We supply hand tools to electrical fitters, maintenance crews and home workshops. We need one-hand combination pliers that hold, bend, twist and cut wire and small parts.

1. Volume: 300,000 a year.
2. Size: the trade's standard 160 mm size, 158 to 162 mm long overall. Shut, at most 60 mm across the handles. Mass at most 200 g.
3. Access: nose at most 8 mm wide and 8 mm thick at the tip. Head at most 30 mm wide and 12 mm thick, including anything at the joint.
4. Holding: sheet and wire from 0.5 mm thick, and round bar and nuts 6 to 12 mm across. The tips must open at least 30 mm.
5. Cutting: 1.2 mm hard steel wire (1,600 MPa) at the middle of the cutter, with a squeeze of at most 500 N.
6. Standard for these pliers: cutting wedge of 90 to 120 degrees; body hardness 35 to 50 HRC; cutting edges 50 to 65 HRC.
7. Strength: no permanent bending under a 500 N squeeze.
8. Hand: comfortable in a hard squeeze. The hand must not slide forward onto the head, and nothing it holds may come off under a 300 N pull along the handle. The pliers are not for live electrical work.
9. Environment: dry workshops. Light oiling by the user is acceptable.
10. Maker: a hand-tool forge. Its heat-treatment line can harden each piece only once.

## Design

**Loads from the brief**

Four fingers are about 70 mm wide. At the back of the handles they act about 80 mm behind the pivot; that is the working case. For strength I take the hand right at the end, 100 mm back, with the wire close to the joint at 13 mm. Then 500 N gives 500 × 100/13 = 3.85 kN at the wire, and the pivot carries the sum, about 4.35 kN.

Cutting 1.2 mm hard wire takes roughly 1.13 mm² × 1,600 MPa × 1.1 = 2.0 kN. This is an estimate until wire is cut.

**Design decisions**

1. **Dividing the 160 mm.** The pivot sits 46 mm from the tip. The joint takes 11 mm of that, the cutter 11 mm, the pipe grip 12 mm and the flat jaws 12 mm. The cutter lies nearest the pivot because it needs the most force: its middle is 17 mm out, a ratio of 80/17 = 4.7, so the wire needs about 425 N. Jaws of 60 mm would leave 100 mm of handle and put the hand's centre at 65 mm. The same cut would then take 2,000 × 17/65 = 523 N, which is over the limit.

2. **A lap joint.** Each half is cut to half thickness and carries a 22 mm disc, 5.75 mm thick, so the discs nest and the jaws line up in an 11.5 mm head. In a box joint one half passes through the other. Even at the 12 mm limit that makes three layers of about 4 mm, and one half must be opened, threaded and closed hot 300,000 times a year. Its gain is double shear, which this pivot doesn't need: 4,350 N over a 7.96 mm journal (49.8 mm²) is 87 MPa, and 23MnB4 hardened as for an 8.8 bolt yields near 370 MPa in shear.

3. **A flush rivet.** A screw with an M8 nut adds about 6.5 mm of height, and the 12 mm limit leaves 0.5 mm over this head. A rivet with a 90 degree cone at each end finishes flush on both faces. Its 8.03 mm neck is pressed into the fixed half's 8 H7 bore, and the moving half turns on the 7.96 mm journal. The swing therefore wears only one of the two bores.

4. **Stops inside the head.** The heel of each jaw lies 21 degrees from the cross axis and the other half's shoulder 23 degrees, so the joint stops at 44 degrees. The tips are then 2 × 46 × sin 22° = 34.5 mm apart. A 35 degree joint would give 27.7 mm and miss the target.

5. **Edges that butt.** Passing blades push each other sideways, and a single-shear rivet resists that poorly. Two wedges that meet have no such push. Each wedge is 90 degrees, the sharpest that the standard allows, and ends in a land 0.1 mm wide. The joint's 0.03 mm of end play can rock the edge's outer end by about 0.03 × 33/22 = 0.045 mm. Grinding adds up to 0.01 mm on each land, 0.065 mm in all, so the lands still overlap. A forged pocket behind the edges clears the offcut.

6. **Edges meet before the jaws.** The flat jaws stay 0.3 mm apart when shut, so they never hold the cutter open. That is still less than the 0.5 mm sheet they must hold. Their teeth have a 1 mm pitch and mesh. The pipe grip is a pair of toothed arcs, 4.5 mm apart at the middle teeth when shut, so a 6 mm bar already opens them. A 12 mm bar opens the joint about 15 degrees and stays within the arcs.

7. **Steel tang, soft grip.** Solid steel handles of a comfortable section, say 150 mm² over 90 mm, would weigh 150 × 90 × 2 × 0.00785 = 212 g by themselves. A slim forged tang carries the bending, and a TPE grip 13.5 mm thick over most of its length spreads the load on the palm. A dipped coat would follow the tang and couldn't form the guard, which stands 6.4 mm above the hollow behind it and stops the thumb.

8. **Tang size.** At 58 mm behind the pivot the tang is 5.6 mm wide and 8.4 mm thick, with a section modulus of about 29 mm³ after rounding. With the hand at 100 mm, 500 × 42/29 gives about 720 MPa. C45 at 47 HRC yields near 1,300 MPa.

9. **Hardness.** One heat has to serve a tough body and a hard edge. Tempering the whole half to 50 HRC would just touch both bands, but hard wire would still dent the edge and the jaw's root would be more brittle. I specify 47 HRC throughout, then induction hardening of the edges alone to 58 HRC. That is a second hardening, which the line can't run today, so an outside induction hardener must do it, at a price and freight still to be quoted.

**Making the pieces**

- **Halves, C45.** Drop forged, trimmed, normalised and coined. At this volume the dies form the tang, barbs, facets, nose taper and pocket without cutting. They need one flat parting and 7 degrees of draft on tang and pocket. Each half has its own dies, because the pocket lies on opposite sides of the two.
- **Machining the halves.** The bore and lap are finished in one holding. Teeth are broached, so they run straight through the thickness. The cutter's bevel is milled at 40 degrees, which leaves a strip about 1.9 mm wide to grind at 50 degrees. On the moving half the back bevel stops 0.5 mm short of the disc's radius; run further, it would break into the lap and leave a feather edge. The web that stays there would make the edge blunter than 120 degrees, so the broach takes its crest 0.2 mm below the edge.
- **Finishing the halves.** They are hardened loose, then the bore is honed and the lands are ground from it within 0.01 mm.
- **Rivet, 23MnB4.** Cold headed, hardened except at the end to be spun, and ground.
- **Grip, TPE.** Injection moulded, parted on the middle plane. The tang is nearly straight so that the mould's core can draw in one line, 7 degrees off the tool's axis. The grip is symmetrical through its thickness, so one mould shape serves both handles.
- **Bought in:** glue, oil and the edge hardening.

**Assembly**

1. Lay down the fixed half and nest the moving half on it.
2. Press the rivet in from the front until its head seats.
3. Spin its end into the rear countersink until there is no end play, then work the joint with oil until it swings freely.
4. Stone the edges as a pair until no light shows, except at the relieved web.
5. Belt polish the shut head flush across the rivet, and oil it.
6. Glue each dry tang and push on a warm grip, slowly, because air can leave only by the mouth.

**Check against the brief**

| Need | Verdict |
| --- | --- |
| 300,000 a year | Processes suit it; line rate to be tested |
| Length, width, mass | Met as drawn: 160 mm, 54 mm, about 186 g |
| Nose | Met: 6.8 mm wide, 7 mm thick |
| Head | Met as far back as the grips, which start 8 mm behind the pivot: 26 mm wide, 11.5 mm thick, rivet flush |
| Sheet and wire from 0.5 mm | Met: 0.3 mm gap |
| Bar and nuts, 6 to 12 mm | Met on size; hold to be tested |
| Tips open 30 mm | Met: 34.5 mm |
| Cut 1.2 mm hard wire | To be tested: about 425 N |
| Wedge angle | Met: 90 degrees along the edges, which meet from 0.6 mm outside the disc. Nearer to it the moving half's web lies 0.2 mm below the edge and cuts nothing, so thin wire against the disc may slip through uncut, and thicker wire may hang by a strip |
| Body hardness | Met: 47 HRC in both halves; the rivet's end is left soft so that it can be spun |
| Edge hardness | **Missed** on the present line: 47 HRC. A second heat must be added before release |
| 500 N squeeze | To be tested: the tang has margin, the joint's corners have little |
| Hand stop | Met: 6.4 mm guard |
| Comfort | To be tested |
| 300 N pull on the grip | To be tested: about 2,200 mm² of glue at an assumed 0.5 MPa holds 1,100 N |
| Dry workshop | Met with an oiled, polished head |
| Not for live work | Open: the soft grips aren't insulation, and a warning that says so isn't in the model yet. It must be added before release |
| One hardening a piece | **Missed**: the halves need two, and the buyer must still be asked to agree to an outside hardener for the second |

**Weak spots**

- The corners beside the joint disc carry the highest stress. With a 10 mm head they are estimated at up to 1,260 MPa in the strength case, close to yield, and a jaw that breaks there could injure the user. The head is therefore 11.5 mm thick, which gives 1,260 × 10/11.5 = 1,096 MPa and costs about 10 g. Their life is still finite and must be proved on first samples.
- Hard wire of 1.6 mm takes about 3.5 kN. Even at 13 mm from the pivot that is 570 N with the hand at 80 mm, more than the squeeze allowed.
- Fully open, the handles span about 110 mm where the hand works, so a small hand can't squeeze from there. Even with the tips at the required 30 mm the span is about 103 mm, so the buyer must say whether small hands have to work at that opening.
- The guards stand only about 1 mm apart when shut, and less once the grips are stretched over the tangs. A grip moulded oversize could hold the edges open, so this gap is checked on the first shots.
- The mould's core is long, slender and free at its tip. First grips should be cut open to check the wall.

**To do next**

The edge hardening has no maker yet, and all four points below hold up the release.

1. Squeeze samples repeatedly at 500 N.
2. Get the buyer's agreement to an outside hardener, place the edge hardening, and measure edge and body on treated halves.
3. Try cuts close to the disc. Where wire stays whole, a stop must be added that holds it outside the web. The web itself can't be shortened without leaving a feather edge.
4. Add the warning against live work to the grip.

design.py (build123d, millimetres) builds the pieces and their assembly, and ends with product, the parts list, where each made piece names the folder of its shop programs. Its other words: bodies: what moves as one, the first standing still; joins: how the copies of a body hold; joints: a tree, each at 0 in the pose drawn; holds_by: the pair that keeps a setting, or hand, or load; stops: copies that meet at the end of a range; order: each copy with the way it comes from, and how far; show: about six seconds of the product at work; stands: false if it is held, hung or bolted down; set: formed after fitting; yearly: how many are made in a year; spec: the ratings, loads, sizes and flows of such a product; tolerances: datums, sizes and fits that matter, by piece.

FILE: design.py
"""Combination pliers, 160 mm. Pieces are drawn about the pivot: Y to the nose, Z through the thickness."""

from functools import cache
from math import cos, radians, sin, tan

from build123d import *

length = 160

# Head
thick, nose_thick, taper_y = 11.5, 7, 25  # the jaws thin from the pipe grip to the nose
face_z = thick / 2
nose_x, nose_y = 3.4, 46
cheek_x, cheek_y = 13, 17.5
facet_line = [(-1.6, nose_y), (-10, 20), (-cheek_x, 6.5)]  # at the head's full thickness
facet_angle = 30  # from the flank

# Lap joint. The heel of each jaw stops on the other half's shoulder.
disc_r, rim_play = 11, 0.1
lap_z = 0.01  # each lap face stands this far off the middle plane
heel_angle, shoulder_angle = 21, 23
opening = heel_angle + shoulder_angle
corner_r = 1.2  # the corners beside the disc are round for the quench
root_angle, root_length = 13, 13  # the handle's root ends inside the grip

# Teeth. The flat jaws stay a little apart, so that the cutting edges meet first.
pipe_x, pipe_y, pipe_length, pipe_r = 3.15, 28, 12, 9.5
pipe_pitch, pipe_tooth = 2, 0.9
tooth_pitch, tooth_height, jaw_gap = 1, 0.5, 0.3

# Side cutter: a wedge of 90 degrees at the foot of a flat bevel, with lands that meet up to the moving half's relieved web. Angles are from the way it closes.
bevel_x, bevel_angle, bevel_end = 3.9, 40, 25
bevel_start = {1: disc_r, -1: disc_r - 0.8}  # square to the fixed half's disc; out into the moving half's lap
edge_z, edge_land, edge_angle = 2, 0.1, 50  # the edges butt on their lands
back_angle, back_width, back_end, back_r = 40, 4.5, 24, 3  # the bevel behind the edge
back_start = {1: disc_r, -1: disc_r + 0.5}  # it stops short of the moving half's lap, and a web ties that edge to its disc
web_relief, web_end = 0.2, back_start[-1] + 0.1  # the web's crest lies below the edge, so that it never meets the other one
pocket_y, pocket_length, pocket_width, pocket_z = 17.3, 14, 9, 0.3  # it clears a wire that lies against the disc
pocket_draft, pocket_r = 7, 1.5

# Countersunk rivet: its neck is pressed into the fixed half, and the moving half turns on its journal
bore_d, neck_d, journal_d, sink_d = 8, 8.03, 7.96, 11
lead_in = 0.4

# Tang. Rows: x and y of the back, width, slant, thickness
# It is straighter than the grip, so that the mould's core can draw in a line
tang_draft, tang_round = 7, (0.3, 0.3)
tang_rows = [(12.8, -9.6, 9.6, root_angle, 9.6), (13.8, -15, 9.4, 12, 9.4), (14.6, -22, 9, 10, 9.2), (15.8, -32, 8.3, 7, 9),
             (17.3, -45, 7.1, 3, 8.7), (18.8, -58, 5.6, 0, 8.4), (20.2, -70, 5.1, 0, 7.9), (21.5, -82, 4.8, 0, 7.2),
             (22.1, -93, 4, 0, 6.4), (22, -102.5, 2.6, 0, 5.4)]
tang_tip = 1.8
barb_rows, barb_height, barb_length, barb_inset = tang_rows[5:8], 0.4, 4, 0.6  # forged on both faces, they bite into the grip

# Grip: its bore, then collar and guard, thumb sweep and handle, in rows like the tang's
core_angle = 7  # the way that the core draws and the grip is pushed on
core_slope = tan(radians(core_angle))
bore_rows = [(13.1, -8.5, 10.2, root_angle, 9.8), *tang_rows[1:]]
squeeze, tip_room = 0.3, 0.5  # the blind bore is tight on the tang and clear of its tip
grip_thick, grip_draft, grip_round = 13.5, 2, (0.38, 0.18)
grip_z, grip_end = grip_thick / 2, nose_y - length
collar_rows = [(16.1, -8.1, 15, root_angle, 16), (17, -8.6, 16.6, root_angle, 16.8), (19.5, -12.3, 19.4, 15.5, 17),
               (23, -16, 23.3, 18, 17.2), (24, -16.2, 24.7, 18, 18), (25, -17.8, 25.7, 18, 18)]
sweep_rows = [collar_rows[-1], (21.5, -22, 21.2, 14, 15.5), (19.4, -26, 18.3, 10, 14), (18.6, -30, 16.6, 6, grip_thick)]
handle_rows = [(18.6, -30, 14.8, 6, grip_thick), (19.6, -37, 14.2, 2, grip_thick), (22.2, -46, 14.1, 0, grip_thick),
               (24.8, -55, 14.1, 0, grip_thick), (26.5, -64, 13.6, 0, grip_thick), (27, -73, 13.1, 0, grip_thick),
               (26.6, -82, 12.9, 0, grip_thick), (25.5, -91, 12.8, 0, grip_thick), (24, -100, 12.9, 0, 13.4),
               (22.5, -106, 12.4, 0, 12.8), (20.6, -110, 11.1, 0, 11.5), (18.7, -112, 9.4, 2, 9.6),
               (16.7, -113.1, 6.2, 5, 6.5), (14.6, grip_end + 0.3, 2.7, core_angle, 3)]

# Ribs, panel, grooves and ribbed fields on the grip
ribs, rib_pitch, rib_depth = 24, 1.35, 0.4
panel_back = [(14.6, -27.5), (15.9, -37), (18.7, -46), (22.5, -60.2)]
panel_end, panel_depth = (12, -67.5), 0.8
grooves = [(26.7, -66.1, 32), (26.7, -79.9, 22), (25.1, -93.5, 17)]  # x and y on the back, slant
groove_depth, groove_length = 1.1, 13.5
fields = [(22.1, -70.8, 28), (21.8, -83.8, 19)]  # upper outer corner, slant
slots, slot_pitch, slot_width, slot_length, slot_depth, slot_draft = 4, 1.4, 0.9, 7.2, 0.6, 30


def sections(rows, draft_angle=grip_draft, rounds=grip_round):
    """Rounded half sections that stand on the parting plane."""
    faces = []
    for x, y, width, slant, thickness in rows:
        h = thickness / 2
        back, belly, lean = rounds[0] * width, rounds[1] * width, 0.7 * h * tan(radians(draft_angle))
        with BuildSketch(Plane.XZ.rotated((0, 0, 180 + slant))) as section:
            with BuildLine():
                Bezier((0, 0), (lean, 0.7 * h), (0.35 * back, h), (back, h))
                Line((back, h), (width - belly, h))
                Bezier((width - belly, h), (width - 0.35 * belly, h), (width - lean, 0.7 * h), (width, 0))
                Line((width, 0), (0, 0))
            make_face()
        faces.append(Pos(x, y) * section.sketch.face())
    return faces


def half_taper(rows, longer=0):
    """A tapered bar above the parting plane, with a domed tip."""
    x, y, width, slant, thickness = rows[-1]
    dome = [(longer + tang_tip * sin(radians(a)), cos(radians(a))) for a in (0, 25, 50, 70)]
    tip = [(x + out * core_slope - width * (1 - f) / 2, y - out, width * f, slant, thickness * f) for out, f in dome]
    with BuildPart() as taper:
        for stretch in (rows[:4], rows[3:7], [*rows[6:-1], tip[0]], tip):
            loft(sections(stretch, tang_draft, tang_round))
    return taper.part


def half_tang():
    """The tang above the parting plane. Each barb has a ramp toward the tip and a steep face toward the head."""
    with BuildPart() as tang:
        add(half_taper(tang_rows))
        for x, y, width, slant, thickness in barb_rows:
            rises = ((0.8, -0.3), (0, barb_height), (-barb_length, -0.3))
            rows = [(x - barb_inset - dy * core_slope, y + dy, width - 2 * barb_inset, slant, thickness + 2 * rise) for dy, rise in rises]
            loft(sections(rows, tang_draft, tang_round), ruled=True)
    return tang.part


def jaw_and_root():
    """The two ends of the head in plan, before the teeth are broached."""
    a = radians(root_angle)
    with BuildSketch() as plan:
        Polygon((0, 0), (tooth_height, 0), (tooth_height, nose_y), (-nose_x, nose_y), (-cheek_x, cheek_y),
                (-cheek_x, cheek_x * tan(radians(heel_angle))), align=None)
        Polygon((0, 0), (root_length * sin(a), -root_length * cos(a)), (cheek_x, cheek_x * tan(a) - root_length / cos(a)),
                (cheek_x, -cheek_x * tan(radians(shoulder_angle))), align=None)
    return plan.sketch


def corners(plan, r):
    """Where heel, shoulder and root meet a circle about the pivot, from the lowest up."""
    return plan.vertices().filter_by(lambda v: abs(Vector(v).length - r) < 1e-4 and v.X < r - 0.1).sort_by(Axis.Y)[:3]


def disc_layer():
    """Plan of the half of the thickness in which the disc joins jaw and root."""
    with BuildSketch() as plan:
        Circle(disc_r)
        add(jaw_and_root())
        fillet(corners(plan, disc_r), corner_r)
    return plan.sketch


def lap_layer():
    """Plan of the other half of the thickness, which leaves room for the mate's disc."""
    with BuildSketch() as plan:
        add(jaw_and_root())
        Circle(disc_r + rim_play, mode=Mode.SUBTRACT)
        fillet(corners(plan, disc_r + rim_play)[1:], corner_r)
    return plan.sketch


def jaw_gaps(side, edge_x=0):
    """What the broach takes from the inside of the jaw: cutter, pipe grip and fine teeth. The fine teeth of the two halves mesh."""
    start, end = pipe_y - pipe_length / 2, pipe_y + pipe_length / 2
    pipe = [start + k * pipe_pitch / 2 for k in range(1, round(2 * pipe_length / pipe_pitch))]
    fine = range(round(2 * (nose_y - end) / tooth_pitch) + 1)
    web = [(edge_x - web_relief, 0), (edge_x - web_relief, web_end), (edge_x, web_end)]
    profile = [*([(edge_x, 0)] if side > 0 else web), (edge_x, start),
               *[(-pipe_x + (y - pipe_y) ** 2 / (2 * pipe_r) + pipe_tooth * (k % 2), y) for k, y in enumerate(pipe)],
               *[((side * (-1) ** k * tooth_height - jaw_gap) / 2, end + k * tooth_pitch / 2) for k in fine]]
    with BuildSketch() as plan:
        Polygon((2, 0), (2, nose_y), *profile[::-1], align=None)
        Circle(disc_r, mode=Mode.SUBTRACT)
    return plan.sketch


def jaw_slopes():
    """What the dies leave out above the parting plane: the facet along the back of the jaw, and the taper of the nose."""
    facet, lean = Edge.make_three_point_arc(*facet_line), face_z * tan(radians(facet_angle))
    with BuildPart() as slopes:
        with BuildSketch(Plane.XZ.offset(-facet.arc_center.Y)):
            with Locations((facet.arc_center.X + facet.radius, 0)):
                Polygon((-lean, thick), (lean, 0), (thick, 0), (thick, thick), align=None)
        revolve(axis=Axis(facet.arc_center, (0, 0, 1)))
        with BuildSketch(Plane((0, taper_y, face_z), x_dir=(1, 0, 0), z_dir=(0, face_z - nose_thick / 2, nose_y - taper_y))):
            Rectangle(4 * cheek_x, 2 * nose_y)
        extrude(amount=face_z)
    return slopes.part


def pocket(side):
    """The forged oval behind the edges, of which each half has one side."""
    with BuildPart() as oval:
        with BuildSketch(Plane.XY.offset(-side * (face_z + 1))):
            with Locations((0, pocket_y)):
                SlotOverall(pocket_length, pocket_width, rotation=90)
        extrude(amount=side * (face_z + 1 - pocket_z))
        draft(oval.faces() - oval.faces().filter_by(Axis.Z), Plane((0, 0, -side * face_z), z_dir=(0, 0, side)), pocket_draft)
        fillet(oval.faces().sort_by(Axis.Z)[-(side > 0)].edges(), pocket_r)
    return oval.part


def half_body(side):
    """Jaw, disc and tang. The cutting edge lies on the disc's side (1) or on the lap's side (-1)."""
    tang, slopes = half_tang(), jaw_slopes()
    with BuildPart() as half:
        extrude(Pos(Z=lap_z) * disc_layer(), face_z - lap_z)
        extrude(Pos(Z=-face_z) * lap_layer(), face_z + lap_z)
        add([slopes, slopes.mirror(Plane.XY), pocket(side)], mode=Mode.SUBTRACT)
        add([tang, tang.mirror(Plane.XY)])
        extrude(jaw_gaps(side), thick, both=True, mode=Mode.SUBTRACT)
        # Flat bevel, and the steeper ground edge
        for run, angle in ((bevel_x, bevel_angle), ((face_z - edge_z - edge_land / 2) / tan(radians(edge_angle)), edge_angle)):
            with BuildSketch(Plane.XZ.offset(-bevel_end)):
                Polygon((-run, side * face_z), (0, side * (face_z - run * tan(radians(angle)))), (0, side * face_z), align=None)
            extrude(amount=bevel_end - bevel_start[side], mode=Mode.SUBTRACT)
        # Back bevel
        a, middle = radians(back_angle), (0, (back_start[side] + back_end) / 2, side * (edge_z - edge_land / 2))
        with BuildSketch(Plane(middle, x_dir=(cos(a), 0, side * sin(a)), z_dir=(sin(a), 0, -side * cos(a)))):
            RectangleRounded(2 * back_width, back_end - back_start[side], back_r)
        extrude(amount=thick, mode=Mode.SUBTRACT)
        # Rivet hole
        with Locations((0, 0, face_z)):
            CounterSinkHole(bore_d / 2, sink_d / 2, counter_sink_angle=90)
    return half.part


def make_fixed_half():
    return half_body(1)


def make_moving_half():
    return half_body(-1)


def rivet_profile(tail):
    """Head, neck and the lead-in to it, then the given points for the journal's end."""
    return [(0, face_z), (sink_d / 2, face_z), (neck_d / 2, face_z - (sink_d - neck_d) / 2),
            (neck_d / 2, lap_z + lead_in), (journal_d / 2, lap_z), *tail]


def rivet_body(tail):
    with BuildPart() as rivet:
        with BuildSketch(Plane.XZ):
            Polygon(*rivet_profile(tail), align=None)
        revolve(axis=Axis.Z)
    return rivet.part


def make_rivet():
    """As set and eased, flush at both ends. The spun end draws the lap faces together."""
    rim = sink_d / 2 - lap_z
    return rivet_body([(journal_d / 2, rim - journal_d / 2 - face_z), (rim, -face_z), (0, -face_z)])


@cache
def half_sleeve():
    """The outside of the grip above its parting plane."""
    with BuildPart() as sleeve:
        loft(sections(handle_rows))
        # Fine ribs inside the handle
        belly = sleeve.faces().sort_by(Axis.Z)[0].edges().sort_by(SortBy.LENGTH)[-2]
        with Locations([belly.position_at(belly.length - (k + 1) * rib_pitch, PositionMode.LENGTH) for k in range(ribs)]):
            Cone(rib_depth, rib_depth + 0.15, grip_z, align=(Align.CENTER, Align.CENTER, Align.MIN), mode=Mode.SUBTRACT)
        # Sunk panel
        with BuildSketch(Plane.XY.offset(grip_z - panel_depth)):
            with BuildLine():
                Spline(panel_back)
                Polyline(panel_back[-1], panel_end, (0, panel_back[0][1]), panel_back[0])
            make_face()
        extrude(amount=2, dir=(0.6, -0.4, 0.7), mode=Mode.SUBTRACT)
        # Grooves round the back, which run out on the face
        root = Edge.make_bezier((-groove_depth, 0, 0), (-groove_depth - 0.2, 0, grip_z - 0.5), (-2.5, 0, grip_z - 0.9), (-groove_length, 0, grip_z + 0.1))
        for x, y, slant in grooves:
            place = Location((x, y, 0), (0, 0, slant))
            with BuildSketch(place):
                Polygon((-groove_depth, 0), (0.6, -2.6), (2.6, 2.6), align=None)
            sweep(path=place * root, mode=Mode.SUBTRACT)
        # Ribbed fields
        for x, y, slant in fields:
            with BuildSketch(Plane.XY.offset(grip_z + 0.1)):
                with Locations([(x, y - k * slot_pitch) for k in range(slots)]):
                    Rectangle(slot_length, slot_width, rotation=slant, align=Align.MAX)
            with BuildSketch(Plane.XY.offset(grip_z + 0.2)):
                with Locations((x + slot_width, y + 0.3)):
                    Rectangle(2 * slot_width, slots * slot_pitch, align=Align.MAX)
            extrude(amount=-slot_depth, taper=slot_draft, mode=Mode.SUBTRACT)
        # Thumb sweep, guard and collar
        loft(sections(sweep_rows))
        loft(sections(collar_rows), ruled=True)
    return sleeve.part


@cache
def half_bore():
    """The blind room for the tang, with a socket at the mouth that closes on the handle's root."""
    rows = [(x - squeeze, y, w - 2 * squeeze, slant, t - 2 * squeeze) for x, y, w, slant, t in bore_rows]
    with BuildPart() as bore:
        extrude(jaw_and_root().faces().sort_by(Axis.Y)[0], face_z)
        add(half_taper(rows, tip_room))
    return bore.part


def make_grip():
    with BuildPart() as grip:
        add(half_sleeve())
        add(half_bore(), mode=Mode.SUBTRACT)
        mirror(about=Plane.XY)
    return grip.part


pivot = (0, 0, -grip_end)
upright, flip = Location(pivot, (90, 0, 0)), Rot(0, 180, 0)

if __name__ == "__main__":
    grip = make_grip()
    assembly = Compound(children=[
        upright * make_fixed_half(),  # Fixed half-1
        upright * flip * make_moving_half(),  # Moving half-1
        upright * make_rivet(),  # Rivet-1
        upright * grip,  # Grip-1
        upright * flip * grip,  # Grip-2
    ])

product = {
    "name": "Combination pliers 160 mm",
    "yearly": 300000,
    "pieces": {
        # The halves are tempered to 47 HRC and their edges induction hardened to 58, each half before riveting
        "Fixed half": {"folder": "fixed_half", "material": "steel C45", "finish": "polished steel"},
        "Moving half": {"folder": "moving_half", "material": "steel C45", "finish": "polished steel"},
        "Rivet": {"folder": "rivet", "material": "bolt steel 23MnB4", "finish": "polished steel", "set": True},
        "Grip": {"folder": "grip", "material": "TPE", "finish": "#ffa000 plastic"},
    },
    "bodies": {"fixed": ["Fixed half-1", "Rivet-1", "Grip-1"], "moving": ["Moving half-1", "Grip-2"]},
    "joins": [["Rivet-1", "Fixed half-1", "press"], ["Grip-1", "Fixed half-1", "glue"], ["Grip-2", "Moving half-1", "glue"]],
    "joints": [{"name": "open", "type": "hinge", "on": "fixed", "moves": "moving", "at": pivot, "axis": [0, 1, 0],
                "range": [0, opening], "holds_by": "hand"}],
    "stops": [{"joint": "open", "at": at, "between": ["Moving half-1", "Fixed half-1"]} for at in (0, opening)],  # edge on edge, heel on shoulder
    "order": [
        {"put": ["Fixed half-1"]},
        {"put": ["Moving half-1"], "from": [0, 1, 0], "travel": 15},
        {"put": ["Rivet-1"], "from": [0, -1, 0], "travel": 15,
         "then": ["press the neck home, and spin the other end into its countersink until the joint has no end play",
                  "work the joint with oil until it swings freely",
                  "stone the edges of the pair until no light shows between them, except at the relieved web",
                  "belt polish the shut head, flush across both ends of the rivet, and oil it"]},
        # Each grip goes on warm, sliding on the wet glue, and bends to follow its tang
        # The air in the bore lifts the soft wall and leaves by the mouth.
        *[{"put": [name], "from": [way * sin(radians(core_angle)), 0, -cos(radians(core_angle))], "travel": 105}
          for name, way in (("Grip-1", 1), ("Grip-2", -1))],
    ],
    "show": [{"move": {"open": angle}, "seconds": 1.5} for angle in (opening, 0, opening / 2, 0)],
    "stands": False,
    "tolerances": {name: {"datums": [[0, -sink_d / 2 - 2, lap_z], [0, 0, 1]],  # lap face, rivet hole
                          "features": [{"at": [0, 0, 1], "size": "H7"}, {"at": [0, pocket_y, side * edge_z], "place": 0.01}]}  # rivet hole, edge
                   for name, side in (("Fixed half", 1), ("Moving half", -1))},
    "spec": {"size": [length, 54, None], "grams": 186, "loads": [{"joint": "open", "newtons": 500}]},
}
